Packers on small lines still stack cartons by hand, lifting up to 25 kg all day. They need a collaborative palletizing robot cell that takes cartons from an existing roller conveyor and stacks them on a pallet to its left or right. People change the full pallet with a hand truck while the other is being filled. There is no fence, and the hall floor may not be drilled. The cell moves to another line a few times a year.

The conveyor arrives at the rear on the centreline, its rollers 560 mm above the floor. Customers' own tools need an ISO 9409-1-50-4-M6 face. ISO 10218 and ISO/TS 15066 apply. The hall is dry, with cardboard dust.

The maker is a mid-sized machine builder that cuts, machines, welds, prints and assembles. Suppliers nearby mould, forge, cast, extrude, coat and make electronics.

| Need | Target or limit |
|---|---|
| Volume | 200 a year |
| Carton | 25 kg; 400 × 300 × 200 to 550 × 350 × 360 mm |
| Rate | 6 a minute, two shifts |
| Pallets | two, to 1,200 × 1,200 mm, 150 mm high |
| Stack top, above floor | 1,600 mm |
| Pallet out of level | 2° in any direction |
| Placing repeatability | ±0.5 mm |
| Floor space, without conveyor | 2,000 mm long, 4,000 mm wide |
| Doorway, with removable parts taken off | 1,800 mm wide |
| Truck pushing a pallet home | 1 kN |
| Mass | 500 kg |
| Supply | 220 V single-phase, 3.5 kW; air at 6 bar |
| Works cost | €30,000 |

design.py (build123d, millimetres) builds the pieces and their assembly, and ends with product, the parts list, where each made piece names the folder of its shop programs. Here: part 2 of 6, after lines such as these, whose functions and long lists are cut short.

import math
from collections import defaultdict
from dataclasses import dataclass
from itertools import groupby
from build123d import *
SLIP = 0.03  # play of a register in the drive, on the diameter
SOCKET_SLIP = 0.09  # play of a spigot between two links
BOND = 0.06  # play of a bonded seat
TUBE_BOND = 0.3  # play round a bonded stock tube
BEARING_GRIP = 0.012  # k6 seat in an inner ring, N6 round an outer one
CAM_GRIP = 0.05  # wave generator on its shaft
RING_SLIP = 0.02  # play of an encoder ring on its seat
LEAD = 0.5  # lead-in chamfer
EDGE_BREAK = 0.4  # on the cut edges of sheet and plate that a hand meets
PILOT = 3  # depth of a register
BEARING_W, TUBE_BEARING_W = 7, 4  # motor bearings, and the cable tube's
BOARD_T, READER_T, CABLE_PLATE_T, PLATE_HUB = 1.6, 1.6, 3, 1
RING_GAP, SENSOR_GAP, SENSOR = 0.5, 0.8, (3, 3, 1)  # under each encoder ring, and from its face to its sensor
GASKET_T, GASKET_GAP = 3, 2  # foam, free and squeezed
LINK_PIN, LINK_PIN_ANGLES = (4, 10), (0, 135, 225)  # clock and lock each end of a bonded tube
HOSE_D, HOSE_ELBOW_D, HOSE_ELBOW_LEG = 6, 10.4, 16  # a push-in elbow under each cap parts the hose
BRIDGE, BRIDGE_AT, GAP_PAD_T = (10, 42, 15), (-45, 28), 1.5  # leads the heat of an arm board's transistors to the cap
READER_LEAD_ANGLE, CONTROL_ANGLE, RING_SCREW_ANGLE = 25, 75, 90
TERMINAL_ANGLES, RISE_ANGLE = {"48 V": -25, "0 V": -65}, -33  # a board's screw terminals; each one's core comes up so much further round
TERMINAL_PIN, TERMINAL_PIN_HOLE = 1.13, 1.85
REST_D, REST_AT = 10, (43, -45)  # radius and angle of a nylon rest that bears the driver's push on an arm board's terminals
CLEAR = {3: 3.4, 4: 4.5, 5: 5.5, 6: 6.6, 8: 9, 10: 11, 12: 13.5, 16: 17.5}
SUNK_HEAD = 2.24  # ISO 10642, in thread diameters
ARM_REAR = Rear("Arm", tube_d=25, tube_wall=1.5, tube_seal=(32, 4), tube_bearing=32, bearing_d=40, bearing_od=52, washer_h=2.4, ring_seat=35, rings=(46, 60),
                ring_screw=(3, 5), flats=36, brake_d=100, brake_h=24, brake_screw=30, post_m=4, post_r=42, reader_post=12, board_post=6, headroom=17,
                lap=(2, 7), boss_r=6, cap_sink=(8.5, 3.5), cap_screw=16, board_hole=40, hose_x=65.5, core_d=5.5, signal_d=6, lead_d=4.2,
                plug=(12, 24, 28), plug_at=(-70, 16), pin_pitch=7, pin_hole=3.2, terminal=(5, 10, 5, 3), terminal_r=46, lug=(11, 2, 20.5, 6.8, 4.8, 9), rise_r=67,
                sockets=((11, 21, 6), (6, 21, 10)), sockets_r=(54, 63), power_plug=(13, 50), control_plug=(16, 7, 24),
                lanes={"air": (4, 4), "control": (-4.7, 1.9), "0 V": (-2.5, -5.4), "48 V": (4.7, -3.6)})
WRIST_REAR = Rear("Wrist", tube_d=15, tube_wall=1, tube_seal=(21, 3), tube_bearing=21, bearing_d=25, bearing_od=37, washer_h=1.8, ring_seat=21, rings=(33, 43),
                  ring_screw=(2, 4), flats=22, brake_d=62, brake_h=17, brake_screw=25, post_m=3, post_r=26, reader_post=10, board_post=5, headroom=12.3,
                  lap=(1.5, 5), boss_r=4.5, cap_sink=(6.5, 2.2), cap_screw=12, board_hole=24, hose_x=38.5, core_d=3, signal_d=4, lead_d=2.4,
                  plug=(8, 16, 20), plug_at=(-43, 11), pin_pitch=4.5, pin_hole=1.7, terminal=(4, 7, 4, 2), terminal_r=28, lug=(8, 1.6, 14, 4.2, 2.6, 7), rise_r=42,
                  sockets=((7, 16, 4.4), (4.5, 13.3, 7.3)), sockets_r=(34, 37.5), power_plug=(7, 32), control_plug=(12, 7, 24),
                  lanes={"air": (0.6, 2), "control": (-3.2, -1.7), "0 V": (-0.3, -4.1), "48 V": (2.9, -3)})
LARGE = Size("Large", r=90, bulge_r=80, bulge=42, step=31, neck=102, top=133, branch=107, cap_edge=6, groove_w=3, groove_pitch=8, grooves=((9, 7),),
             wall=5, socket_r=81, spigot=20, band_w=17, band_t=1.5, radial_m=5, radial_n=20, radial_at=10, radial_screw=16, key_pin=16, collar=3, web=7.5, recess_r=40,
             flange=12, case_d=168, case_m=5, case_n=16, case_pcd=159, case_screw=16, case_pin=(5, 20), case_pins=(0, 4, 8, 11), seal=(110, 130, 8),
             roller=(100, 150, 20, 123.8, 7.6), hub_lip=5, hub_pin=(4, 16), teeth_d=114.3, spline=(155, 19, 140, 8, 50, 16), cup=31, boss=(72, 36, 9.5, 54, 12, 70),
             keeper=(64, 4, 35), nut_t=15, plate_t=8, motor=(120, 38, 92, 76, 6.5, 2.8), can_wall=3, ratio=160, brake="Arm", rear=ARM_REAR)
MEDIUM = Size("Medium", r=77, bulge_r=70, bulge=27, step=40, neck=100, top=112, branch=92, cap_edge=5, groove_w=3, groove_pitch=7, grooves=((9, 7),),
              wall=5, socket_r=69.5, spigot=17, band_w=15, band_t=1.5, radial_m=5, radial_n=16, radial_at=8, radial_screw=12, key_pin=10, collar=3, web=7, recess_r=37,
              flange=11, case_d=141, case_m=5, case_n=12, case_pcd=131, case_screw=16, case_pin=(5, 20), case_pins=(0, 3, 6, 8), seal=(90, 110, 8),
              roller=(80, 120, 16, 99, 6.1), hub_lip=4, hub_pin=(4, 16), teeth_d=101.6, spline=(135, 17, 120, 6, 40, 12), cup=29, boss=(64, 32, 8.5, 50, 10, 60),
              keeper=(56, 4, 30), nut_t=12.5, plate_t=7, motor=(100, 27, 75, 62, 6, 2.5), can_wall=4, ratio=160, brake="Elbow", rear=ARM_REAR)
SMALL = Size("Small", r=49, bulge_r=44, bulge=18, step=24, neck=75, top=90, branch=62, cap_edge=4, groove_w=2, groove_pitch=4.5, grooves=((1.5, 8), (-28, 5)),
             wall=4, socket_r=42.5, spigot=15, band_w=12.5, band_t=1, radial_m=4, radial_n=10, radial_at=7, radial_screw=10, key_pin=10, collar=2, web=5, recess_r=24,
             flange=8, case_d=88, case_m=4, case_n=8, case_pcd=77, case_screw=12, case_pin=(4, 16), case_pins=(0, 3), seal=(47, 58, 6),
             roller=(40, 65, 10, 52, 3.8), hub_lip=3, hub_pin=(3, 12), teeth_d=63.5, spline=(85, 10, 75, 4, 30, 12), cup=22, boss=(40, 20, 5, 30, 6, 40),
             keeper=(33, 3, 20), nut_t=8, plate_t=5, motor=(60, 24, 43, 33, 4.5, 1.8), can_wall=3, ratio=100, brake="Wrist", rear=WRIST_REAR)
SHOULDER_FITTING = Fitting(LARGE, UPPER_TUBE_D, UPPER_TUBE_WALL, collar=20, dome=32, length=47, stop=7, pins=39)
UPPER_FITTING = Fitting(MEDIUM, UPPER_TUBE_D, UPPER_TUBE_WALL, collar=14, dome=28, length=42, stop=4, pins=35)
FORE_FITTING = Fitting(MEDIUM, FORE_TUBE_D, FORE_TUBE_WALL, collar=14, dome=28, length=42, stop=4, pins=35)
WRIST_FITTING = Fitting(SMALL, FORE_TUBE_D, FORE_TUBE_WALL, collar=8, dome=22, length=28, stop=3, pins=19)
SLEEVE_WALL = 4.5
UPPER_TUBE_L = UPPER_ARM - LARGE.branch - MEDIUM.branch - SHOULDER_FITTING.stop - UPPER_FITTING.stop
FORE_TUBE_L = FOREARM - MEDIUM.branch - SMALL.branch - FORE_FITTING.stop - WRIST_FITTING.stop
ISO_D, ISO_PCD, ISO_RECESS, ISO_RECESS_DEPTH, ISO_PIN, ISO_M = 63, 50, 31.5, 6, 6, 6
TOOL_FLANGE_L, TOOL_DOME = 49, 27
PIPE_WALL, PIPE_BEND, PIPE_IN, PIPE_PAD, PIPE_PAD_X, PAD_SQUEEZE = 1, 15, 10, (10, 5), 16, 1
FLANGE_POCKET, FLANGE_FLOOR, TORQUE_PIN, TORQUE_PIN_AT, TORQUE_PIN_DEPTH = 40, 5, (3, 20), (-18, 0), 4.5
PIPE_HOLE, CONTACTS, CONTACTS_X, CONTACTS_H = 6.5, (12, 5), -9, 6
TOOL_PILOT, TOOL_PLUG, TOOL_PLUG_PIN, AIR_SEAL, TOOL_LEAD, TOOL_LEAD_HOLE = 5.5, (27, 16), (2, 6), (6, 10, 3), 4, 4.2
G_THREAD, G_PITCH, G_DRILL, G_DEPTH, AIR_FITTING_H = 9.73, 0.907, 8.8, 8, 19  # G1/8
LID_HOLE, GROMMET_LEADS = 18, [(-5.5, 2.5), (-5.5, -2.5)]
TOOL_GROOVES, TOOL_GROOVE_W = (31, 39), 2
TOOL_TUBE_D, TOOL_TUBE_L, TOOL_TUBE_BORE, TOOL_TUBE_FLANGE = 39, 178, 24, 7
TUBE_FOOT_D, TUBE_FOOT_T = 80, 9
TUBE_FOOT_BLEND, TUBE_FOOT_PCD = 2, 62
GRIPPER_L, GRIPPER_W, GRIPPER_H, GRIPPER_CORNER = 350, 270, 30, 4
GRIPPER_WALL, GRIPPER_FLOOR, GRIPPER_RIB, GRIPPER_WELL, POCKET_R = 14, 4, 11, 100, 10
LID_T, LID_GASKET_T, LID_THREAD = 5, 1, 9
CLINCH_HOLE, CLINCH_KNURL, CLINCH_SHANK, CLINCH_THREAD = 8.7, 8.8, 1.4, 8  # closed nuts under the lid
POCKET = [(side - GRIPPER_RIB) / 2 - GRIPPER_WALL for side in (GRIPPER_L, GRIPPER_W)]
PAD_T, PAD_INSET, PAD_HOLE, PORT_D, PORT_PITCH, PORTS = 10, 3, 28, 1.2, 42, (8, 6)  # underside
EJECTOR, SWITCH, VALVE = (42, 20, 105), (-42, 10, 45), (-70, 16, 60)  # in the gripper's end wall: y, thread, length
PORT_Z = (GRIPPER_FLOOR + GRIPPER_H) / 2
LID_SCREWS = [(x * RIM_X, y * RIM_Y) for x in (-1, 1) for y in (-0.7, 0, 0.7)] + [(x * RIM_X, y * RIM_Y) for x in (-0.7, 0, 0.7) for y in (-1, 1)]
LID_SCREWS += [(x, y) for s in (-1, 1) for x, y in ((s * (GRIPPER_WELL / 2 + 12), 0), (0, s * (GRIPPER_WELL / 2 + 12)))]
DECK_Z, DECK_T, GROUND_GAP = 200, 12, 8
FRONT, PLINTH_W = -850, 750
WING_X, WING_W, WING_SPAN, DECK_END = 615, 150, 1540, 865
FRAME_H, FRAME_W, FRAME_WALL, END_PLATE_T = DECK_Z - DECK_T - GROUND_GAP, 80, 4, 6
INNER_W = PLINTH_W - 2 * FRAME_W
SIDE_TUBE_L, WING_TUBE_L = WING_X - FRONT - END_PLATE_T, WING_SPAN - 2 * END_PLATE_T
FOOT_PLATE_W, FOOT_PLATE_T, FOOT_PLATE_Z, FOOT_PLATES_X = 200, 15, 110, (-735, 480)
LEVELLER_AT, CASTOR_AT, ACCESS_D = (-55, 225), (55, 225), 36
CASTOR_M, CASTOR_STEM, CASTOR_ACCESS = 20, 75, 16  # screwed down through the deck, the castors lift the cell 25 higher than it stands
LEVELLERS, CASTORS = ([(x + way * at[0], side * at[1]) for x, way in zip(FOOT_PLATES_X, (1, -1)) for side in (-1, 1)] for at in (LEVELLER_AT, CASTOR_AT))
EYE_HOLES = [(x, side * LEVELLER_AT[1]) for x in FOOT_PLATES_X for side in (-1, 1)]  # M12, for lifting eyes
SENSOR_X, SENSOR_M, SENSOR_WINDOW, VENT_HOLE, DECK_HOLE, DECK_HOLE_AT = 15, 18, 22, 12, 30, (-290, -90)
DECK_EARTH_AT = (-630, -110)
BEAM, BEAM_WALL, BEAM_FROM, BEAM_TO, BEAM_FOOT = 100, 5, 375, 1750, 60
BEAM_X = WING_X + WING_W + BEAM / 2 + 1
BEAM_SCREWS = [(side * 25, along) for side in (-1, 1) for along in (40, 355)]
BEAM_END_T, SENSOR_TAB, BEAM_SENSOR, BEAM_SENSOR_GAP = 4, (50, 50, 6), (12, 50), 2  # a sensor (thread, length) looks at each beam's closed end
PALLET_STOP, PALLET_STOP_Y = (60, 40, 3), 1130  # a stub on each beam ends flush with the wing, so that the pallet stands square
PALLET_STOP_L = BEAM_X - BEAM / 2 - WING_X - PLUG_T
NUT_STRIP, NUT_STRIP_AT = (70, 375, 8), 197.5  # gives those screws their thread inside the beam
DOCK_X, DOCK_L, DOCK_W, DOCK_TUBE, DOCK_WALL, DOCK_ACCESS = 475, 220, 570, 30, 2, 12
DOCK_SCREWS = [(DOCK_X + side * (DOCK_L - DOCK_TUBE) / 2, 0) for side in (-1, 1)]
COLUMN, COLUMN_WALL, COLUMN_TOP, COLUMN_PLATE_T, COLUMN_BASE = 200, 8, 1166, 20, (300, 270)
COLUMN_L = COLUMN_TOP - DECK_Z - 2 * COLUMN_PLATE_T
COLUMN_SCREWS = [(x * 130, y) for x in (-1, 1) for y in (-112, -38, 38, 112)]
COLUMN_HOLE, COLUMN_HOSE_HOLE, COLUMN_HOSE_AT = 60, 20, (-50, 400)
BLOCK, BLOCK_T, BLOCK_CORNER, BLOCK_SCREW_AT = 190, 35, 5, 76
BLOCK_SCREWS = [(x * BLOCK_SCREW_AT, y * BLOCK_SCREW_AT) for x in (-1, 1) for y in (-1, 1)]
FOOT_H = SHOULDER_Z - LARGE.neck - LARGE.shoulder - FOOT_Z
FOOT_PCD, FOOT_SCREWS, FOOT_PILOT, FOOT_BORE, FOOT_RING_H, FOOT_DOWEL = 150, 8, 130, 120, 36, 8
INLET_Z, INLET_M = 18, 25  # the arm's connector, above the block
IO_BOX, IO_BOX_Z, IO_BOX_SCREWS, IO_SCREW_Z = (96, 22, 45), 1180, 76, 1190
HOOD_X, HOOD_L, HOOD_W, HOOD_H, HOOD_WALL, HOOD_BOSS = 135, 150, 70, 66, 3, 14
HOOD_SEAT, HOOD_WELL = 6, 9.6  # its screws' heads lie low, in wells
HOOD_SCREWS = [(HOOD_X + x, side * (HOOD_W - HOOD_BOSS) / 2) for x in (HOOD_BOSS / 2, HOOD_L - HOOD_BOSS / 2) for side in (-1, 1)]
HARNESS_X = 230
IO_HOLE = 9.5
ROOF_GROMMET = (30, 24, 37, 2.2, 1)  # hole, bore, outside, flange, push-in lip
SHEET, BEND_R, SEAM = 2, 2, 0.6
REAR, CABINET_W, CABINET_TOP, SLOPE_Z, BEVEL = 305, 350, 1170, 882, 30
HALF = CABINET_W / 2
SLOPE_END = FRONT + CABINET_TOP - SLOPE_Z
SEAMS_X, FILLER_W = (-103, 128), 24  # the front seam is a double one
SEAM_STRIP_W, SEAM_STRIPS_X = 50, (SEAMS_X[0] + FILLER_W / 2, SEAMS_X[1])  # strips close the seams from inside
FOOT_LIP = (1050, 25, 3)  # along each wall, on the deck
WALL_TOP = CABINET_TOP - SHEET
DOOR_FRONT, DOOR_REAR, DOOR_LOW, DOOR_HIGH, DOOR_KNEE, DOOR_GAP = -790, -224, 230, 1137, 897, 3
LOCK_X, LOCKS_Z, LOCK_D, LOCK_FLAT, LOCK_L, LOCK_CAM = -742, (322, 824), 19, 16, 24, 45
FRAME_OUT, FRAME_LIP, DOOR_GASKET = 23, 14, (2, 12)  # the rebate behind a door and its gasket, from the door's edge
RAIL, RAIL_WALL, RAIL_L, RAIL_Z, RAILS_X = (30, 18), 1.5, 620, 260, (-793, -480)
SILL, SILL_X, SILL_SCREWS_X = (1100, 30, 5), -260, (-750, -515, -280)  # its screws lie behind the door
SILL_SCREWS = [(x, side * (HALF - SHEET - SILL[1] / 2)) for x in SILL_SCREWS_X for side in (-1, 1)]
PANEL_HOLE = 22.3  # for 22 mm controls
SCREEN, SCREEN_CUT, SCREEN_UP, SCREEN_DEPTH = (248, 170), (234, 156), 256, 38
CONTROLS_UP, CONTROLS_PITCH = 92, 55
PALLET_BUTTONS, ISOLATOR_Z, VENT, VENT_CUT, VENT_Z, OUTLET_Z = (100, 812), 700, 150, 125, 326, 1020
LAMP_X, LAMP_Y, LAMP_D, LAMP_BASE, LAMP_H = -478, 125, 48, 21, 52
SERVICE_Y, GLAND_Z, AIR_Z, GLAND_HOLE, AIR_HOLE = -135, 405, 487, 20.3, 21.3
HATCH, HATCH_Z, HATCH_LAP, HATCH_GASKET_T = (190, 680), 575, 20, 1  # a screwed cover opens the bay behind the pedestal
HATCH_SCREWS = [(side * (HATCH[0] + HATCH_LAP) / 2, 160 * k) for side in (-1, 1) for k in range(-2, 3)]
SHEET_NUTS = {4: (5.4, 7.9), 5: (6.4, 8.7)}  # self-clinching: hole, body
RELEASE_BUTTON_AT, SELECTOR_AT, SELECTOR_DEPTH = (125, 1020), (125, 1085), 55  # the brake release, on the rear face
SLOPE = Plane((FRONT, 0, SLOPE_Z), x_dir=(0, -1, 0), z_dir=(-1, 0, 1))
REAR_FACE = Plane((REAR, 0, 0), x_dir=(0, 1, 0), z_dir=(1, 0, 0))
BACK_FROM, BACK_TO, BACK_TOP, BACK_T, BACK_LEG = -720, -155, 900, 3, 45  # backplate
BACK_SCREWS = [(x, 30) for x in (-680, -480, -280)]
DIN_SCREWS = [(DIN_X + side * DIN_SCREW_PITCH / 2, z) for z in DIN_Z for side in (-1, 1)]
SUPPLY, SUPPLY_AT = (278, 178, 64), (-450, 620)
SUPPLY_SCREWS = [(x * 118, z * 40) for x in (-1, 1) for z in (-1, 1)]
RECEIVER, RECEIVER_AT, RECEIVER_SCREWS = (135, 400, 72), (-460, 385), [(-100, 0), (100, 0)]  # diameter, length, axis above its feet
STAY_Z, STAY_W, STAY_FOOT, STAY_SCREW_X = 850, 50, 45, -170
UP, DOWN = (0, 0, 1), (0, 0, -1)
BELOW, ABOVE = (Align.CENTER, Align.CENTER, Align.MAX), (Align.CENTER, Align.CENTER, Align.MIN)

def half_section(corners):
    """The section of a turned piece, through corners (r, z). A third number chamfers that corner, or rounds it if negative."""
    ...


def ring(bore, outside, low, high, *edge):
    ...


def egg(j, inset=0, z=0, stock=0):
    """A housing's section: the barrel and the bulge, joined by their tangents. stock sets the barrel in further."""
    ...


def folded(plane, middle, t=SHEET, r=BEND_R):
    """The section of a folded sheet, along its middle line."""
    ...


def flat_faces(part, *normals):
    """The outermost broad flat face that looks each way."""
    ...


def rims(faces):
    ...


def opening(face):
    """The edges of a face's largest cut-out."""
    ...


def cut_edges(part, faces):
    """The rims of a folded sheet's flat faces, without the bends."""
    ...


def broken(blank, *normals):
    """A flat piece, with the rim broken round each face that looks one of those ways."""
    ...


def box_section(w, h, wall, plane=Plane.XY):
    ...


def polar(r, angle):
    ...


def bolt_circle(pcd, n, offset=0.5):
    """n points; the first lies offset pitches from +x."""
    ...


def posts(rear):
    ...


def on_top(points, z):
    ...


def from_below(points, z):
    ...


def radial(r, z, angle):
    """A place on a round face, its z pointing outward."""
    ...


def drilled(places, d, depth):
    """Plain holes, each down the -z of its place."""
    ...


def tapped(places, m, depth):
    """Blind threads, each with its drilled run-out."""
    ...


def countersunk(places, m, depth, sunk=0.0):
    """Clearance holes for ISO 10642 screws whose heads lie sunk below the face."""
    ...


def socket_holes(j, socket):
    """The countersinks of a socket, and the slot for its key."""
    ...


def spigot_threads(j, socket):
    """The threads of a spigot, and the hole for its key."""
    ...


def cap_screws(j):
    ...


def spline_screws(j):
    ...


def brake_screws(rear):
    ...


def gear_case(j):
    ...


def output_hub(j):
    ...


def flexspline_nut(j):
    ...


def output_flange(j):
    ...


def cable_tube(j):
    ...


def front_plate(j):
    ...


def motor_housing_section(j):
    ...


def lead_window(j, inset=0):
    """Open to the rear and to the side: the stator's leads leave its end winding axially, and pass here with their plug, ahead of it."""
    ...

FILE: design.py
def motor_housing(j):
    with BuildPart() as part:
        revolve(half_section(motor_housing_section(j)), Axis.Z)
        with Locations(*spline_screws(j)):
            Hole(CLEAR[j.spline[3]] / 2)
        with Locations(*on_top(brake_screws(j.rear), j.brake_z)):
            Hole(j.rear.post_m / 2, j.brake_z - j.rear_bearing + 0.1)
        extrude(Pos(0, 0, j.window_z) * lead_window(j), j.brake_z - j.window_z, mode=Mode.SUBTRACT)
    return part.part


def motor_shaft_section(j, stock=0):
    """stock is left on the seats of bearings and wave generator, for grinding."""
    d, bore_r, rotor_r = j.rear.bearing_d, j.rear.tube_d / 2 + 1, (j.motor[3] - BOND) / 2
    cam_r, seat_r, lip_r, brake_r, ring_r = (d - 2 + CAM_GRIP) / 2 + stock, (d + BEARING_GRIP) / 2 + stock, d / 2 + 1.5, d / 2 - 0.5, (j.rear.ring_seat - RING_SLIP) / 2
    front_top, rear_top, top = j.front_bearing + BEARING_W, j.rear_bearing + BEARING_W, j.shaft_top
    seal_r, seal_top, ring_z = j.rear.tube_seal[0] / 2, j.spline_z + j.rear.tube_seal[1] + LEAD, j.brake_top + RING_GAP
    return [(bore_r, seal_top), (seal_r, seal_top), (seal_r, j.spline_z, 0.2), (cam_r, j.spline_z, 0.3 + stock), (cam_r, j.spline_top), (seat_r, j.spline_top, 0.3), (seat_r, front_top), (lip_r, front_top),
            (lip_r, j.stack_z - 2), (rotor_r + 1.5, j.stack_z - 2), (rotor_r + 1.5, j.stack_z), (rotor_r, j.stack_z), (rotor_r, j.stack_top, LEAD), (lip_r, j.stack_top),
            (lip_r, j.rear_bearing), (seat_r, j.rear_bearing), (seat_r, rear_top + 0.5 - 2 * stock), (brake_r, rear_top + 1.5), (brake_r, ring_z, 0.3),
            (ring_r, ring_z), (ring_r, top, 0.3), (bore_r, top, 0.3)]


def motor_shaft(j):
    with BuildPart() as part:
        revolve(half_section(motor_shaft_section(j)), Axis.Z)
        with Locations(*[(0, side * (j.rear.flats / 2 + 5), j.brake_z + 2) for side in (-1, 1)]):  # flats for the brake disc
            Box(j.rear.bearing_d, 10, j.rear.brake_h, align=ABOVE, mode=Mode.SUBTRACT)
    return part.part


def make_large_gear_case():
    return gear_case(LARGE)


def make_medium_gear_case():
    return gear_case(MEDIUM)


def make_small_gear_case():
    return gear_case(SMALL)


def make_large_output_hub():
    return output_hub(LARGE)


def make_medium_output_hub():
    return output_hub(MEDIUM)


def make_small_output_hub():
    return output_hub(SMALL)


def make_large_flexspline_nut():
    return flexspline_nut(LARGE)


def make_medium_flexspline_nut():
    return flexspline_nut(MEDIUM)


def make_small_flexspline_nut():
    return flexspline_nut(SMALL)


def make_large_output_flange():
    return output_flange(LARGE)


def make_medium_output_flange():
    return output_flange(MEDIUM)


def make_small_output_flange():
    return output_flange(SMALL)


def make_large_cable_tube():
    return cable_tube(LARGE)


def make_medium_cable_tube():
    return cable_tube(MEDIUM)


def make_small_cable_tube():
    return cable_tube(SMALL)


def make_large_front_plate():
    return front_plate(LARGE)


def make_medium_front_plate():
    return front_plate(MEDIUM)


def make_small_front_plate():
    return front_plate(SMALL)


def make_large_motor_housing():
    return motor_housing(LARGE)


def make_medium_motor_housing():
    return motor_housing(MEDIUM)


def make_small_motor_housing():
    return motor_housing(SMALL)


def make_large_motor_shaft():
    return motor_shaft(LARGE)


def make_medium_motor_shaft():
    return motor_shaft(MEDIUM)


def make_small_motor_shaft():
    return motor_shaft(SMALL)


def reader_lead_at(rear):
    return polar(rear.post_r - 2, READER_LEAD_ANGLE)


def cable_plate_section(rear):
    seat_r, hub_r, r, lip_z, top = (rear.tube_bearing - BEARING_GRIP) / 2, rear.hub_r - SLIP / 2, rear.brake_d / 2, TUBE_BEARING_W - READER_T, CABLE_PLATE_T + PLATE_HUB
    return [(seat_r, -READER_T, 0.3), (hub_r, -READER_T, 0.3), (hub_r, 0), (r, 0, 0.3), (r, CABLE_PLATE_T, 0.3), (hub_r, CABLE_PLATE_T), (hub_r, top, 0.3),
            (seat_r - 0.8, top, 0.3), (seat_r - 0.8, lip_z), (seat_r, lip_z)]


def cable_plate(rear):
    """Carries the cable tube's bearing, and centres the encoder's reader on the same hub."""
    with BuildPart() as part:
        revolve(half_section(cable_plate_section(rear)), Axis.Z)
        with Locations(*posts(rear)):
            Hole(CLEAR[rear.post_m] / 2)
        with Locations(reader_lead_at(rear)):
            Hole(3)
    return part.part


def make_arm_cable_plate():
    return cable_plate(ARM_REAR)


def make_wrist_cable_plate():
    return cable_plate(WRIST_REAR)


def make_board_rest():
    with BuildPart() as part:
        Cone(REST_D / 2 - 0.8, REST_D / 2, ARM_REAR.board_post, align=BELOW)
    return part.part


def make_heat_bridge():
    with BuildPart() as part:
        Box(*BRIDGE, align=BELOW)
    return part.part


def motor_pins(rear):
    return [(0, y * rear.pin_pitch) for y in (-1, 0, 1)]


def terminal_place(rear, core):
    return Rot(0, 0, TERMINAL_ANGLES[core]) * Pos(rear.terminal_r, 0)


def terminal_pins(rear):
    _, side, _, count = rear.terminal
    row = [(side - TERMINAL_PIN) * (k / (count - 1) - 0.5) for k in range(count)]
    return [(x, y) for x in row for y in row if x or y]


def rise_at(rear, core):
    return polar(rear.rise_r, TERMINAL_ANGLES[core] + RISE_ANGLE)


def drive_board(j):
    rear = j.rear
    with BuildPart() as part:
        extrude(egg(j, j.wall + 2.5), BOARD_T)
        Hole(rear.board_hole / 2)
        with Locations((rear.hose_x, 0)):  # notches for the air hose, the cap's bosses and the harness
            Hole(HOSE_D)
        with Locations(*cap_screws(j)):
            Hole(rear.boss_r + 1.5)
        with Locations(*[rise_at(rear, core) for core in TERMINAL_ANGLES]):
            Hole(rear.core_d)
        with Locations(*posts(rear)):
            Hole(rear.post_m / 2 + 0.15)
        with Locations(rear.plug_at), Locations(*motor_pins(rear)):
            Hole(rear.pin_hole / 2)
        with Locations(*[terminal_place(rear, core) for core in TERMINAL_ANGLES]):
            Hole(rear.terminal[0] / 2 + 0.15)
            with Locations(*terminal_pins(rear)):
                Hole(TERMINAL_PIN_HOLE / 2)
    return part.part


def make_arm_drive_board():
    return drive_board(MEDIUM)


def make_wrist_drive_board():
    return drive_board(SMALL)


# ================================================================ links
def fitting_section(f):
    j, seat_r, stop_r = f.size, (f.tube_d + TUBE_BOND) / 2, f.tube_d / 2 - f.tube_wall - 1
    sleeve_r, inner_r = f.tube_d / 2 + SLEEVE_WALL, min(stop_r, j.spigot_bore_r - 1)
    rounding = -min(14, 4 * (j.branch_r - sleeve_r))
    return [(j.spigot_bore_r, -j.spigot, LEAD), (j.spigot_r, -j.spigot, LEAD), (j.spigot_r, 0), (j.branch_r, 0, 0.3), (j.branch_r, f.collar, rounding),
            (sleeve_r, f.dome), (sleeve_r, f.length, 1), (seat_r, f.length, LEAD), (seat_r, f.stop), (inner_r, f.stop), (inner_r, f.stop - 4), (j.spigot_bore_r, f.stop - 4)]


def link_pins(f, r):
    return [radial(r, f.pins, angle) for angle in LINK_PIN_ANGLES]


def fitting(f):
    with BuildPart() as part:
        revolve(half_section(fitting_section(f)), Axis.Z)
        add(spigot_threads(f.size, Pos()), mode=Mode.SUBTRACT)
        add(drilled(link_pins(f, f.tube_d / 2 + SLEEVE_WALL + 2), LINK_PIN[0], SLEEVE_WALL + 3), mode=Mode.SUBTRACT)
    return part.part


def make_shoulder_fitting():
    return fitting(SHOULDER_FITTING)


def make_upper_elbow_fitting():
    return fitting(UPPER_FITTING)


def make_fore_elbow_fitting():
    return fitting(FORE_FITTING)


def make_wrist_fitting():
    return fitting(WRIST_FITTING)


def tube_holes(start, end, length):
    """Both ends are drilled in one jig, which makes the link's two axes parallel."""
    ends = ((start, Pos(0, 0, -start.stop)), (end, Pos(0, 0, length + end.stop) * Rot(180, 0, 0)))
    return [at * place for f, at in ends for place in link_pins(f, f.tube_d / 2)]


def pinned_tube(start, end, length):
    with BuildPart() as part:
        revolve(ring(start.tube_d - 2 * start.tube_wall, start.tube_d, 0, length), Axis.Z)
        add(drilled(tube_holes(start, end, length), LINK_PIN[0], start.tube_wall + 1), mode=Mode.SUBTRACT)
    return part.part


def make_upper_arm_tube():
    return pinned_tube(SHOULDER_FITTING, UPPER_FITTING, UPPER_TUBE_L)


def make_forearm_tube():
    return pinned_tube(FORE_FITTING, WRIST_FITTING, FORE_TUBE_L)


FOOT_BOLTS = bolt_circle(FOOT_PCD, FOOT_SCREWS)
FOOT_DOWEL_AT, FOOT_DOWEL_DEPTH, FOOT_THREAD = (-FOOT_PCD / 2, 0), 12, 20
FOOT_INLET = radial(LARGE.branch_r, INLET_Z, 0)
BLOCK_SINK, FOOT_SINK = (20, 13), (17.5, 12)  # counterbores: diameter, depth
IO_BOX_HOLES, IO_BOX_THREAD = [Pos(side * IO_BOX_SCREWS / 2, -BLOCK / 2, IO_SCREW_Z - COLUMN_TOP) * Rot(90, 0, 0) for side in (-1, 1)], 10


def foot_section():
    j, pilot_r = LARGE, (FOOT_PILOT - SOCKET_SLIP) / 2
    return [(FOOT_BORE / 2, -PILOT, LEAD), (pilot_r, -PILOT, LEAD), (pilot_r, 0), (j.branch_r, 0, LEAD), (j.branch_r, FOOT_H - j.band_w), (j.band_r, FOOT_H - j.band_w),
            (j.band_r, FOOT_H), (j.socket_r, FOOT_H, LEAD), (j.socket_r, FOOT_RING_H), (FOOT_BORE / 2, FOOT_RING_H, 1)]


def make_foot():
    with BuildPart() as part:
        revolve(half_section(foot_section()), Axis.Z)
        add(socket_holes(LARGE, Pos(0, 0, FOOT_H)), mode=Mode.SUBTRACT)
        add(tapped(from_below(FOOT_BOLTS, 0), 10, FOOT_THREAD), mode=Mode.SUBTRACT)
        with Locations(*from_below([FOOT_DOWEL_AT], 0)):
            Hole(FOOT_DOWEL / 2 + 0.015, FOOT_DOWEL_DEPTH)
        with Locations(FOOT_INLET):
            Hole(INLET_M / 2, LARGE.branch_r - FOOT_BORE / 2 + 2)
    return part.part


def make_mounting_block():
    with BuildPart() as part:
        with BuildSketch():
            RectangleRounded(BLOCK, BLOCK, BLOCK_CORNER)
        extrude(amount=BLOCK_T)
        with Locations((0, 0, BLOCK_T)):
            CounterBoreHole(COLUMN_HOLE / 2, FOOT_PILOT / 2, PILOT + 0.5)
            with Locations(*BLOCK_SCREWS):
                CounterBoreHole(CLEAR[12] / 2, BLOCK_SINK[0] / 2, BLOCK_SINK[1])
            with Locations(FOOT_DOWEL_AT):
                Hole(FOOT_DOWEL / 2 - 0.01)
        with Locations(*from_below(FOOT_BOLTS, 0)):
            CounterBoreHole(CLEAR[10] / 2, FOOT_SINK[0] / 2, FOOT_SINK[1])
        add(tapped(IO_BOX_HOLES, 4, IO_BOX_THREAD), mode=Mode.SUBTRACT)
    return part.part


def make_cable_hood():
    with BuildPart() as part:
        with Locations((HOOD_X + HOOD_L / 2, 0)):
            Box(HOOD_L, HOOD_W, HOOD_H, align=ABOVE)
            chamfer(part.edges().group_by(Axis.Z)[-1], 1)
            Box(HOOD_L - 2 * HOOD_WALL, HOOD_W - 2 * HOOD_WALL, HOOD_H - HOOD_WALL, align=ABOVE, mode=Mode.SUBTRACT)
        with Locations((HOOD_X, 0)):  # it straddles the arm's plug
            Box(3 * HOOD_WALL, 32, HOOD_H - HOOD_WALL, align=ABOVE, mode=Mode.SUBTRACT)
        with Locations(*HOOD_SCREWS):
            Box(HOOD_BOSS, HOOD_BOSS, HOOD_H - HOOD_WALL, align=ABOVE)
        with Locations(*on_top(HOOD_SCREWS, HOOD_SEAT + (HOOD_WELL - 4 * SUNK_HEAD) / 2)):
            CounterSinkHole(CLEAR[4] / 2, HOOD_WELL / 2, HOOD_H, counter_sink_angle=90)
    return part.part


# ================================================================ tool
ISO_SCREWS = bolt_circle(ISO_PCD, 4)
ISO_PIN_AT, ISO_PIN_DEPTH, ISO_THREAD = (ISO_PCD / 2, 0), 9, 12
TUBE_FOOT_SCREWS = bolt_circle(TUBE_FOOT_PCD, 4, 0)
RECESS_Z = ISO_RECESS_DEPTH - TOOL_FLANGE_L
POCKET_Z = RECESS_Z + FLANGE_FLOOR
PIPE_REACH, PIPE_DROP = WRIST_REAR.hose_x - HOSE_ELBOW_LEG + PIPE_IN, SMALL.hose_z + SMALL.shoulder + TOOL_FLANGE_L  # it ends flush with the tool face
PLUG_LOW, PLUG_LEADS = TOOL_PILOT - TOOL_PLUG[1], [(CONTACTS_X, side * CONTACTS[0] / 4) for side in (1, -1)]
CONTACTS_ENDS = [(CONTACTS_X, side * (CONTACTS[0] - CONTACTS[1]) / 2) for side in (1, -1)]


def make_air_pipe():
    with BuildPart() as part:
        with BuildSketch(Plane.XY.offset(-PIPE_DROP)):
            Circle(HOSE_D / 2)
            Circle(HOSE_D / 2 - PIPE_WALL, mode=Mode.SUBTRACT)
        with BuildLine():
            FilletPolyline((0, 0, -PIPE_DROP), (0, 0, 0), (PIPE_REACH, 0, 0), radius=PIPE_BEND)
        sweep()
        chamfer([end.outer_wire().edge() for end in part.faces().filter_by(GeomType.PLANE)], LEAD)
    return part.part


def make_pipe_pad():
    """Steadies the pipe; the cap squeezes it onto the board."""
    with BuildPart() as part:
        with BuildSketch():
            with Locations((0, SMALL.board_top - SMALL.hose_z)):
                Rectangle(PIPE_PAD[0], WRIST_REAR.headroom + PAD_SQUEEZE, align=(Align.CENTER, Align.MIN))
            Circle(HOSE_D / 2 - 0.1, mode=Mode.SUBTRACT)
        extrude(amount=PIPE_PAD[1])
    return part.part


def contacts_slot(z=0, inset=0):
    with BuildSketch(Plane.XY.offset(z)) as slot, Locations((CONTACTS_X, 0)):
        SlotOverall(CONTACTS[0] - 2 * inset, CONTACTS[1] - 2 * inset, rotation=90)
    return slot.sketch


def tool_flange_section():
    j, face = SMALL, -TOOL_FLANGE_L
    return [(PIPE_HOLE / 2, face), (ISO_D / 2, face, LEAD), (ISO_D / 2, -TOOL_DOME), (j.branch_r, -TOOL_DOME + 8, -6), (j.branch_r, -j.band_w), (j.band_r, -j.band_w),
            (j.band_r, 0), (PIPE_HOLE / 2, 0)]


def tool_flange_bores():
    """The tool's recess, and the socket with the slip ring's pocket, as corners (r, z) from the mouth inward."""
    j, recess_r, pocket_r = SMALL, ISO_RECESS / 2, FLANGE_POCKET / 2
    return ([(recess_r + LEAD, -TOOL_FLANGE_L), (recess_r, LEAD - TOOL_FLANGE_L), (recess_r, RECESS_Z)],
            [(j.socket_r + LEAD, 0), (j.socket_r, -LEAD), (j.socket_r, -j.socket_depth), (pocket_r + 1, -j.socket_depth), (pocket_r, -j.socket_depth - 1), (pocket_r, POCKET_Z)])


def make_tool_flange():
    with BuildPart() as part:
        revolve(half_section(tool_flange_section()), Axis.Z)
        for corners in tool_flange_bores():
            revolve(half_section([(0, corners[0][1]), *corners, (0, corners[-1][1])]), Axis.Z, mode=Mode.SUBTRACT)
        for z in TOOL_GROOVES:
            revolve(ring(ISO_D - 2, ISO_D + 1, -z - TOOL_GROOVE_W, -z), Axis.Z, mode=Mode.SUBTRACT)
        add(socket_holes(SMALL, Pos()), mode=Mode.SUBTRACT)
        add(tapped(from_below(ISO_SCREWS, -TOOL_FLANGE_L), ISO_M, ISO_THREAD), mode=Mode.SUBTRACT)
        with Locations(*from_below([ISO_PIN_AT], -TOOL_FLANGE_L)):
            Hole(ISO_PIN / 2 + 0.01, ISO_PIN_DEPTH)
        extrude(contacts_slot(RECESS_Z), FLANGE_FLOOR, mode=Mode.SUBTRACT)
        add(drilled(on_top([TORQUE_PIN_AT], POCKET_Z), TORQUE_PIN[0], TORQUE_PIN_DEPTH), mode=Mode.SUBTRACT)
    return part.part


def tool_tube_section(waist=True):
    """Flange, shank and foot are one piece."""
    bore_r, r, pilot_r, seat_r, foot_z = TOOL_TUBE_BORE / 2, TOOL_TUBE_D / 2, (ISO_RECESS - SLIP) / 2, TOOL_PLUG[0] / 2, TUBE_FOOT_T - TOOL_TUBE_L
    shank = [(r, foot_z, -TUBE_FOOT_BLEND), (r, -TOOL_TUBE_FLANGE), (ISO_D / 2, -TOOL_TUBE_FLANGE, LEAD)] if waist else [(ISO_D / 2, foot_z)]
    return [(bore_r, -TOOL_TUBE_L, LEAD), (TUBE_FOOT_D / 2, -TOOL_TUBE_L, LEAD), (TUBE_FOOT_D / 2, foot_z, LEAD), *shank, (ISO_D / 2, 0, LEAD),
            (pilot_r, 0), (pilot_r, TOOL_PILOT, LEAD), (seat_r, TOOL_PILOT), (seat_r, PLUG_LOW), (bore_r, PLUG_LOW)]


def plug_pin_place(r):
    return radial(r, TOOL_PILOT / 2, 0)


def make_tool_tube():
    with BuildPart() as part:
        revolve(half_section(tool_tube_section()), Axis.Z)
        with Locations(*ISO_SCREWS):  # the screws' key passes the foot
            Hole(CLEAR[ISO_M] / 2)
        with Locations(ISO_PIN_AT):
            Hole(ISO_PIN / 2 - 0.01, TOOL_TUBE_FLANGE)
        add(countersunk(on_top(TUBE_FOOT_SCREWS, TUBE_FOOT_T - TOOL_TUBE_L), 6, TUBE_FOOT_T), mode=Mode.SUBTRACT)
        add(drilled([plug_pin_place(ISO_RECESS / 2)], *TOOL_PLUG_PIN), mode=Mode.SUBTRACT)
    return part.part


def tool_plug_section():
    r = (TOOL_PLUG[0] - SLIP) / 2
    return [(G_DRILL / 2, PLUG_LOW), (r, PLUG_LOW, LEAD), (r, TOOL_PILOT, 0.3), (G_DRILL / 2, TOOL_PILOT)]


def make_tool_plug():
    with BuildPart() as part:
        revolve(half_section(tool_plug_section()), Axis.Z)
        add(drilled(from_below([(0, 0)], PLUG_LOW), G_THREAD, G_DEPTH) + drilled([Pos(0, 0, TOOL_PILOT)], *AIR_SEAL[1:]), mode=Mode.SUBTRACT)
        extrude(contacts_slot(TOOL_PILOT), -CONTACTS_H, mode=Mode.SUBTRACT)
        with Locations(*PLUG_LEADS):
            Hole(TOOL_LEAD_HOLE / 2)
        add(drilled([plug_pin_place(TOOL_PLUG[0] / 2)], TOOL_PLUG_PIN[0], TOOL_PLUG_PIN[1] - 1), mode=Mode.SUBTRACT)
    return part.part


def gripper_chamber():
    """Four pockets, joined by a well in the middle."""
    with BuildSketch() as chamber:
        with GridLocations(POCKET[0] + GRIPPER_RIB, POCKET[1] + GRIPPER_RIB, 2, 2):
            RectangleRounded(*POCKET, POCKET_R)
        Circle(GRIPPER_WELL / 2)
    return chamber.sketch


def gripper_wall_port(y):
    return Pos(GRIPPER_L / 2, y, PORT_Z) * Rot(0, 90, 0)


def make_gripper_body():
    with BuildPart() as part:
        with BuildSketch():
            RectangleRounded(GRIPPER_L, GRIPPER_W, GRIPPER_CORNER)
        extrude(amount=GRIPPER_H)
        chamfer(part.edges().filter_by(Plane.XY), 0.3)
        extrude(Pos(0, 0, GRIPPER_FLOOR) * gripper_chamber(), GRIPPER_H, mode=Mode.SUBTRACT)
        with GridLocations(PORT_PITCH, PORT_PITCH, *PORTS):  # throttles, so that open holes don't spoil the vacuum
            Hole(PORT_D / 2)
        add(tapped(on_top(LID_SCREWS, GRIPPER_H), 4, LID_THREAD), mode=Mode.SUBTRACT)
        for y, m, _ in (EJECTOR, SWITCH, VALVE):
            with Locations(gripper_wall_port(y)):
                Hole(m / 2, GRIPPER_WALL + 1)
    return part.part


def make_gripper_gasket():
    with BuildPart() as part:
        with BuildSketch():
            RectangleRounded(GRIPPER_L, GRIPPER_W, GRIPPER_CORNER)
            add(gripper_chamber(), mode=Mode.SUBTRACT)
            with Locations(*LID_SCREWS):
                Circle(CLEAR[4] / 2, mode=Mode.SUBTRACT)
        extrude(amount=LID_GASKET_T)
    return part.part


def make_gripper_lid():
    with BuildPart() as part:
        with BuildSketch():
            RectangleRounded(GRIPPER_L, GRIPPER_W, GRIPPER_CORNER)
            Circle(LID_HOLE / 2, mode=Mode.SUBTRACT)
            with Locations(*TUBE_FOOT_SCREWS):
                Circle(CLINCH_HOLE / 2, mode=Mode.SUBTRACT)
        extrude(amount=LID_T)
        chamfer(rims(flat_faces(part, UP, DOWN)), EDGE_BREAK)
        add(countersunk(on_top(LID_SCREWS, LID_T), 4, LID_T), mode=Mode.SUBTRACT)
    return part.part


def make_foam_pad():
    with BuildPart() as part:
        with BuildSketch():
            RectangleRounded(GRIPPER_L - 2 * PAD_INSET, GRIPPER_W - 2 * PAD_INSET, GRIPPER_CORNER)
            with GridLocations(PORT_PITCH, PORT_PITCH, *PORTS):
                Circle(PAD_HOLE / 2, mode=Mode.SUBTRACT)
        extrude(amount=PAD_T)
    return part.part


# ================================================================ plinth and pedestal
DECK_THREADS = {12: COLUMN_SCREWS + EYE_HOLES, 8: SILL_SCREWS + BACK_SCREWS, 6: [*DOCK_SCREWS, DECK_EARTH_AT]}

DECK_BEAM_HOLES = [(BEAM_X + x, side * (BEAM_FROM + along)) for x, along in BEAM_SCREWS for side in (-1, 1)]


def make_deck():
    with BuildPart() as part:
        add(plate(WING_X - FRONT, PLINTH_W, DECK_T, (ACCESS_D, LEVELLERS), (CASTOR_ACCESS, CASTORS), (DECK_HOLE, [DECK_HOLE_AT]), *DECK_THREADS.items(), x=(WING_X + FRONT) / 2))
        top, underside = flat_faces(part, UP, DOWN)
        mouths = top.edges().filter_by(GeomType.CIRCLE).filter_by(lambda edge: round(2 * edge.radius) in (ACCESS_D, CASTOR_ACCESS))
        chamfer([*rims([top, underside]), *mouths], EDGE_BREAK)
    return part.part


def make_wing_deck():
    return broken(plate(DECK_END - WING_X, WING_SPAN, DECK_T, (CLEAR[8], DECK_BEAM_HOLES), x=(DECK_END + WING_X) / 2), UP, DOWN)


def tube_wall(x, side):
    return Pos(x, side * FRAME_W / 2, 0) * Rot(-90 * side, 0, 0)


def make_side_tube():
    """Its outer wall lies at -y."""
    with BuildPart() as part:
        extrude(box_section(FRAME_W, FRAME_H, FRAME_WALL, Plane.YZ.offset(WING_X - SIDE_TUBE_L)), SIDE_TUBE_L)
        for side, d in ((-1, SENSOR_WINDOW), (1, SENSOR_M)):
            with Locations(tube_wall(SENSOR_X, side)):
                Hole(d / 2, FRAME_WALL + 1)
    return part.part


CABLE_WAYS = [tube_wall(DECK_HOLE_AT[1], side) for side in (-1, 1)]
WING_VENT = Pos(0, 0, -FRAME_H / 2) * Rot(180, 0, 0)
WING_WAYS = [Pos(side * WING_W / 2, DECK_HOLE_AT[1], 0) * Rot(0, 90 * side, 0) for side in (-1, 1)]  # for the leads of the conveyor and of the beams' sensors


def make_cross_tube():
    with BuildPart() as part:
        extrude(box_section(FRAME_W, FRAME_H, FRAME_WALL, Plane.YZ), INNER_W / 2, both=True)
        with Locations(*CABLE_WAYS):
            Hole(SENSOR_WINDOW / 2, FRAME_WALL + 1)
    return part.part


def make_wing_tube():
    with BuildPart() as part:
        extrude(box_section(WING_W, FRAME_H, FRAME_WALL, Plane.XZ), WING_TUBE_L / 2, both=True)
        with Locations(WING_VENT):
            Hole(VENT_HOLE / 2, FRAME_WALL + 1)
        with Locations(*WING_WAYS):
            Hole(SENSOR_WINDOW / 2, FRAME_WALL + 1)
    return part.part


def plate(length, width, t, *holes, x=0):
    """A flat plate with its middle at x; holes are (diameter, points)."""
    with BuildPart() as part:
        with BuildSketch():
            with Locations((x, 0)):
                RectangleRounded(length, width, 2)
            for d, points in holes:
                with Locations(*points):
                    Circle(d / 2, mode=Mode.SUBTRACT)
        extrude(amount=t)
    return part.part


def make_plinth_front():
    return broken(plate(PLINTH_W, FRAME_H, END_PLATE_T), UP, DOWN)


def make_wing_cap():
    return plate(WING_W, FRAME_H, END_PLATE_T)


LEVELLER_HOLES, CASTOR_HOLES = ([(x, side * y) for side in (-1, 1)] for x, y in (LEVELLER_AT, CASTOR_AT))


def make_foot_plate():
    return broken(plate(FOOT_PLATE_W, INNER_W, FOOT_PLATE_T, (CLEAR[16], LEVELLER_HOLES), (CASTOR_M, CASTOR_HOLES)), DOWN)


BEAM_FOOT_HOLE = Pos(0, BEAM_TO - BEAM_FROM - BEAM_FOOT, -BEAM / 2) * Rot(180, 0, 0)


def make_stop_beam():
    with BuildPart() as part:
        extrude(box_section(BEAM, BEAM, BEAM_WALL, Plane.XZ), BEAM_FROM - BEAM_TO)
        chamfer(part.faces().sort_by(Axis.Y)[0].edges(), EDGE_BREAK)  # the open end
        with Locations(*on_top(BEAM_SCREWS, BEAM / 2)):
            Hole(CLEAR[8] / 2, BEAM_WALL + 1)
        with Locations(BEAM_FOOT_HOLE):
            Hole(CLEAR[12] / 2, BEAM_WALL + 1)
    return part.part


def make_pallet_stop():
    with BuildPart() as part:
        extrude(box_section(*PALLET_STOP), PALLET_STOP_L)
    return part.part


STRIP_HOLES = [(x, along - NUT_STRIP_AT) for x, along in BEAM_SCREWS]


def make_nut_strip():
    return plate(*NUT_STRIP, (8, STRIP_HOLES))


def make_beam_end():
    """Closes a stop beam's inner end, and is what its sensor sees."""
    return plate(BEAM - 6, BEAM - 6, BEAM_END_T)


def make_sensor_tab():
    return plate(*SENSOR_TAB, (BEAM_SENSOR[0], [(0, 0)]))


def dock_tube(length):
    """Mitred at both ends; its long side lies at -y."""
    with BuildPart() as part:
        extrude(box_section(DOCK_TUBE, DOCK_TUBE, DOCK_WALL, Plane.YZ), length / 2, both=True)
        with BuildSketch():
            Trapezoid(length + 2, DOCK_TUBE + 2, 45)
        extrude(amount=DOCK_TUBE, both=True, mode=Mode.INTERSECT)
    return part.part


def make_dock_side():
    return dock_tube(DOCK_L)


def make_dock_bar():
    with BuildPart() as part:
        add(dock_tube(DOCK_W))
        with Locations((0, 0, DOCK_TUBE / 2)):  # the screw's head passes the upper wall and clamps the lower
            CounterBoreHole(CLEAR[6] / 2, DOCK_ACCESS / 2, DOCK_WALL + 1)
    return part.part


def column_face(y, z):
    return Pos(-COLUMN / 2, y, z - DECK_Z - COLUMN_PLATE_T) * Rot(0, -90, 0)


STAY_SCREW_Y = 30


def make_pedestal_tube():
    with BuildPart() as part:
        extrude(box_section(COLUMN, COLUMN, COLUMN_WALL), COLUMN_L)
        for d, at in ((COLUMN_HOSE_HOLE, COLUMN_HOSE_AT), (6, (STAY_SCREW_Y, STAY_Z))):
            with Locations(column_face(*at)):
                Hole(d / 2, COLUMN_WALL + 1)
    return part.part


def make_pedestal_base():
    return plate(*COLUMN_BASE, COLUMN_PLATE_T, (CLEAR[12], COLUMN_SCREWS), (COLUMN_HOLE, [(0, 0)]))


def make_pedestal_top():
    return plate(COLUMN + 6, COLUMN + 6, COLUMN_PLATE_T, (12, BLOCK_SCREWS), (COLUMN_HOLE, [(0, 0)]))


def make_roof_gasket():
    """Lies on the pedestal's top, and closes the roof round the mounting block."""
    with BuildPart() as part:
        with BuildSketch():
            RectangleRounded(COLUMN + 6, COLUMN + 6, 2)
            RectangleRounded(BLOCK + 1, BLOCK + 1, BLOCK_CORNER, mode=Mode.SUBTRACT)
        extrude(amount=GASKET_T)
    return part.part


# ================================================================ cabinet
MITRE = SHEET / 2 * math.tan(math.radians(22.5))  # how far the middle line's corner lies from a 45 degree outer corner
HOOD_LINE = [tuple(SLOPE.from_local_coords((0, 0, -SHEET / 2)))[::2], (SLOPE_END + MITRE, CABINET_TOP - SHEET / 2), (REAR, CABINET_TOP - SHEET / 2)]
FRONT_TOP = SLOPE_Z - SHEET / math.sqrt(2)  # the sloping panel stands on it corner to edge, and the seam shows
BEVEL_RUN = BEVEL - 1.5 + MITRE / 2  # the bevel ends on the front sheet's inner corner, for the weld
SIDE_LINE = [(SEAMS_X[0] - SEAM / 2, -HALF + SHEET / 2), (FRONT + BEVEL + MITRE, -HALF + SHEET / 2), (FRONT + BEVEL + MITRE - BEVEL_RUN, -HALF + SHEET / 2 + BEVEL_RUN)]
REAR_LINE = [(SEAMS_X[1] + SEAM / 2, -HALF + SHEET / 2), (REAR - SHEET / 2, -HALF + SHEET / 2), (REAR - SHEET / 2, HALF - SHEET / 2), (SEAMS_X[1] + SEAM / 2, HALF - SHEET / 2)]
BACK_LINE = [(BACK_LEG, DECK_Z + BACK_T / 2), (0, DECK_Z + BACK_T / 2), (0, BACK_TOP), (BACK_LEG, BACK_TOP)]
STAY_LINE = [(STAY_SCREW_X - 15, BACK_T), (-COLUMN / 2 - BACK_T / 2, BACK_T), (-COLUMN / 2 - BACK_T / 2, STAY_FOOT)]
CONTROLS = [((k - 2) * CONTROLS_PITCH, CONTROLS_UP) for k in range(5)]  # stop button, start, pause, stop, USB
FRONT_BUTTONS = [(side * PALLET_BUTTONS[0], PALLET_BUTTONS[1]) for side in (-1, 1)]
LAMPS = [(LAMP_X, side * LAMP_Y) for side in (-1, 1)]
IO_HOLES = [(x, -BLOCK / 2 - IO_BOX[1] / 2 - 4) for x in (-10, 10)]
TOP_FACES, SIDE_FACES, REAR_FACES = (UP, (-1, 0, 1)), ((0, -1, 0), (-1, -1, 0)), ((1, 0, 0), (0, -1, 0), (0, 1, 0))  # the ways that their outsides look


def make_cabinet_top():
    """Sloping panel and roof in one strip."""
    slant = BEVEL * math.sqrt(2)
    with BuildPart() as part:
        extrude(folded(Plane.XZ, HOOD_LINE), HALF, both=True)
        with BuildSketch(SLOPE):  # its lower edge is narrower by the bevels
            Polygon((HALF - BEVEL, 2), (HALF - BEVEL, -1), (HALF + 1, -1), (HALF + 1, slant + 2), align=None)
            mirror(about=Plane.YZ)
        extrude(amount=2 * SHEET, both=True, mode=Mode.SUBTRACT)
        with BuildSketch(SLOPE):
            with Locations((0, SCREEN_UP)):
                RectangleRounded(*SCREEN_CUT, 1)
            with Locations(*CONTROLS):
                Circle(PANEL_HOLE / 2)
        extrude(amount=-SHEET, mode=Mode.SUBTRACT)
        with BuildSketch(Plane.XY.offset(CABINET_TOP)):
            RectangleRounded(BLOCK + 5, BLOCK + 5, BLOCK_CORNER)
            for d, points in ((PANEL_HOLE, LAMPS), (ROOF_GROMMET[0], [(HARNESS_X, 0)]), (SHEET_NUTS[4][0], HOOD_SCREWS), (IO_HOLE, IO_HOLES)):
                with Locations(*points):
                    Circle(d / 2)
        extrude(amount=-SHEET, mode=Mode.SUBTRACT)
        roof, desk, underside = flat_faces(part, *TOP_FACES, -SLOPE.z_dir)
        seams = ShapeList(cut_edges(part, [underside])).sort_by(Axis.Z)[1:]  # its lowest edge stays square, for the weld
        chamfer([*cut_edges(part, [roof, desk]), *opening(roof), *seams], EDGE_BREAK)
    return part.part


def make_front_panel():
    with BuildPart() as part:
        with BuildSketch():
            with Locations((0, (DECK_Z + FRONT_TOP) / 2)):
                Rectangle(CABINET_W - 2 * BEVEL, FRONT_TOP - DECK_Z)
            with Locations((0, VENT_Z)):
                RectangleRounded(VENT_CUT, VENT_CUT, 1, mode=Mode.SUBTRACT)
            with Locations((0, ISOLATOR_Z), *FRONT_BUTTONS):
                Circle(PANEL_HOLE / 2, mode=Mode.SUBTRACT)
        extrude(amount=SHEET)
        chamfer(rims(flat_faces(part, UP)), EDGE_BREAK)
    return part.part


def door_outline(gap):
    """The door's outline, set out by gap."""
    slant = gap * math.tan(math.radians(22.5))
    with BuildSketch() as outline:
        Polygon((DOOR_FRONT - gap, DOOR_LOW - gap), (DOOR_REAR + gap, DOOR_LOW - gap), (DOOR_REAR + gap, DOOR_HIGH + gap),
                (DOOR_FRONT + DOOR_HIGH - DOOR_KNEE - slant, DOOR_HIGH + gap), (DOOR_FRONT - gap, DOOR_KNEE + slant), align=None)
        fillet(vertices(), 2 + max(gap, 0))
    return outline.sketch


def make_right_side():
    under = SLOPE_Z - FRONT - 3.2  # the sloping panel's underside is z = x + under
    knee_x = FRONT + BEVEL + 2
    knee_z = knee_x + under - 3.5
    bevel = Plane((FRONT + BEVEL, -HALF, 0), x_dir=(1, -1, 0), z_dir=(-1, -1, 0))
    with BuildPart() as part:
        extrude(folded(Plane.XY.offset(DECK_Z), SIDE_LINE), WALL_TOP - DECK_Z, dir=(0, 0, 1))
        with BuildSketch(Plane.XZ):
            Polygon((FRONT - 1, knee_z), (knee_x, knee_z), (knee_x + 2, knee_x + 2 + under), (CABINET_TOP - under, CABINET_TOP), (FRONT - 1, CABINET_TOP), align=None)
            add(door_outline(DOOR_GAP))
        extrude(amount=CABINET_W, both=True, mode=Mode.SUBTRACT)
        with BuildSketch(bevel):
            Polygon((-2, knee_z), (-2, knee_z + 1), (-2 * BEVEL, knee_z + 1), (-2 * BEVEL, knee_z - (2 * BEVEL - 2) / math.sqrt(2)), align=None)
        extrude(amount=SHEET + 1, both=True, mode=Mode.SUBTRACT)
        outside = flat_faces(part, *SIDE_FACES)
        seams = [edge for edge in cut_edges(part, outside) if edge.center().Z > DECK_Z + SHEET and edge.length > 2 * BEVEL]  # its foot and its knee lie in welds
        chamfer([*seams, *opening(outside[0])], EDGE_BREAK)
    return part.part


def make_left_side():
    with BuildPart() as part:
        mirror(make_right_side(), about=Plane.XZ)
    return part.part


def wall_panel(width):
    with BuildPart() as part:
        Box(width - SEAM, WALL_TOP - DECK_Z, SHEET, align=ABOVE)
        chamfer(part.edges().filter_by(Axis.Y).group_by(Axis.Z)[-1], EDGE_BREAK)  # along the seams
    return part.part


def make_middle_panel():
    return wall_panel(SEAMS_X[1] - SEAMS_X[0] - FILLER_W)


def make_filler_strip():
    return wall_panel(FILLER_W)


def make_foot_lip():
    return broken(plate(*FOOT_LIP), UP)


def make_seam_strip():
    return plate(SEAM_STRIP_W, WALL_TOP - DECK_Z - SILL[2], SHEET)


def make_rear_panel():
    with BuildPart() as part:
        extrude(folded(Plane.XY.offset(DECK_Z), REAR_LINE), WALL_TOP - DECK_Z, dir=(0, 0, 1))
        with BuildSketch(REAR_FACE):
            with Locations((0, OUTLET_Z)):
                RectangleRounded(VENT_CUT, VENT_CUT, 1)
            for d, z in ((GLAND_HOLE, GLAND_Z), (AIR_HOLE, AIR_Z)):
                with Locations((SERVICE_Y, z)):
                    Circle(d / 2)
            with Locations(RELEASE_BUTTON_AT, SELECTOR_AT):
                Circle(PANEL_HOLE / 2)
            with Locations((0, HATCH_Z)):
                RectangleRounded(*HATCH, 10)
                with Locations(*HATCH_SCREWS):
                    Circle(SHEET_NUTS[5][0] / 2)
        extrude(amount=-SHEET, mode=Mode.SUBTRACT)
        back, *walls = flat_faces(part, *REAR_FACES)
        seams = ShapeList(cut_edges(part, walls)).filter_by(Axis.Z)
        chamfer([*seams, *opening(back)], EDGE_BREAK)
    return part.part


def hatch_plate(t):
    return plate(HATCH[0] + 2 * HATCH_LAP, HATCH[1] + 2 * HATCH_LAP, t, (CLEAR[5], HATCH_SCREWS))


def make_rear_cover():
    return broken(hatch_plate(SHEET), UP)


def make_rear_cover_gasket():
    with BuildPart() as part:
        add(hatch_plate(HATCH_GASKET_T))
        with BuildSketch():
            RectangleRounded(*HATCH, 10)
        extrude(amount=HATCH_GASKET_T, mode=Mode.SUBTRACT)
    return part.part


def lock_hole(play):
    with BuildSketch() as hole:
        Circle(LOCK_D / 2 + play)
        Rectangle(2 * LOCK_D, LOCK_FLAT + 2 * play, mode=Mode.INTERSECT)
    return hole.sketch


def make_door():
    with BuildPart() as part:
        with BuildSketch():
            add(door_outline(0))
            with Locations(*[(LOCK_X, z) for z in LOCKS_Z]):
                add(lock_hole(0.15), mode=Mode.SUBTRACT)
        extrude(amount=SHEET)
        chamfer(rims(flat_faces(part, UP, DOWN)), EDGE_BREAK)
    return part.part


def door_ring(outside, inside, t):
    with BuildPart() as part:
        with BuildSketch():
            add(door_outline(outside))
            add(door_outline(inside), mode=Mode.SUBTRACT)
        extrude(amount=t)
    return part.part


def make_door_spacer():
    return door_ring(FRAME_OUT, DOOR_GAP, SHEET)


def make_door_frame():
    return door_ring(FRAME_OUT, -FRAME_LIP, SHEET)


def make_door_gasket():
    return door_ring(-DOOR_GASKET[0], -DOOR_GASKET[1], GASKET_T)


def make_door_rail():
    """Stiffens a door; on the frame it is the locks' keep."""
    with BuildPart() as part:
        extrude(box_section(*RAIL, RAIL_WALL), RAIL_L)
    return part.part


def make_sill():
    return plate(*SILL, (CLEAR[8], [(x - SILL_X, 0) for x in SILL_SCREWS_X]))


SUPPLY_HOLES, RECEIVER_HOLES = ([(at[0] + x, at[1] + z) for x, z in points] for at, points in ((SUPPLY_AT, SUPPLY_SCREWS), (RECEIVER_AT, RECEIVER_SCREWS)))
BACK_HOLES = {4: SUPPLY_HOLES, 5: DIN_SCREWS, 6: [(STAY_SCREW_X, STAY_Z), *RECEIVER_HOLES]}


def make_backplate():
    with BuildPart() as part:
        extrude(folded(Plane.YZ.offset(BACK_FROM), BACK_LINE, BACK_T, BACK_T), BACK_TO - BACK_FROM, dir=(1, 0, 0))
        with BuildSketch(Plane.XZ):
            for m, points in BACK_HOLES.items():
                with Locations(*points):
                    Circle(CLEAR[m] / 2)
        extrude(amount=BACK_T, both=True, mode=Mode.SUBTRACT)
        with Locations(*on_top(BACK_SCREWS, DECK_Z + BACK_T)):
            Hole(CLEAR[8] / 2, BACK_T)
    return part.part
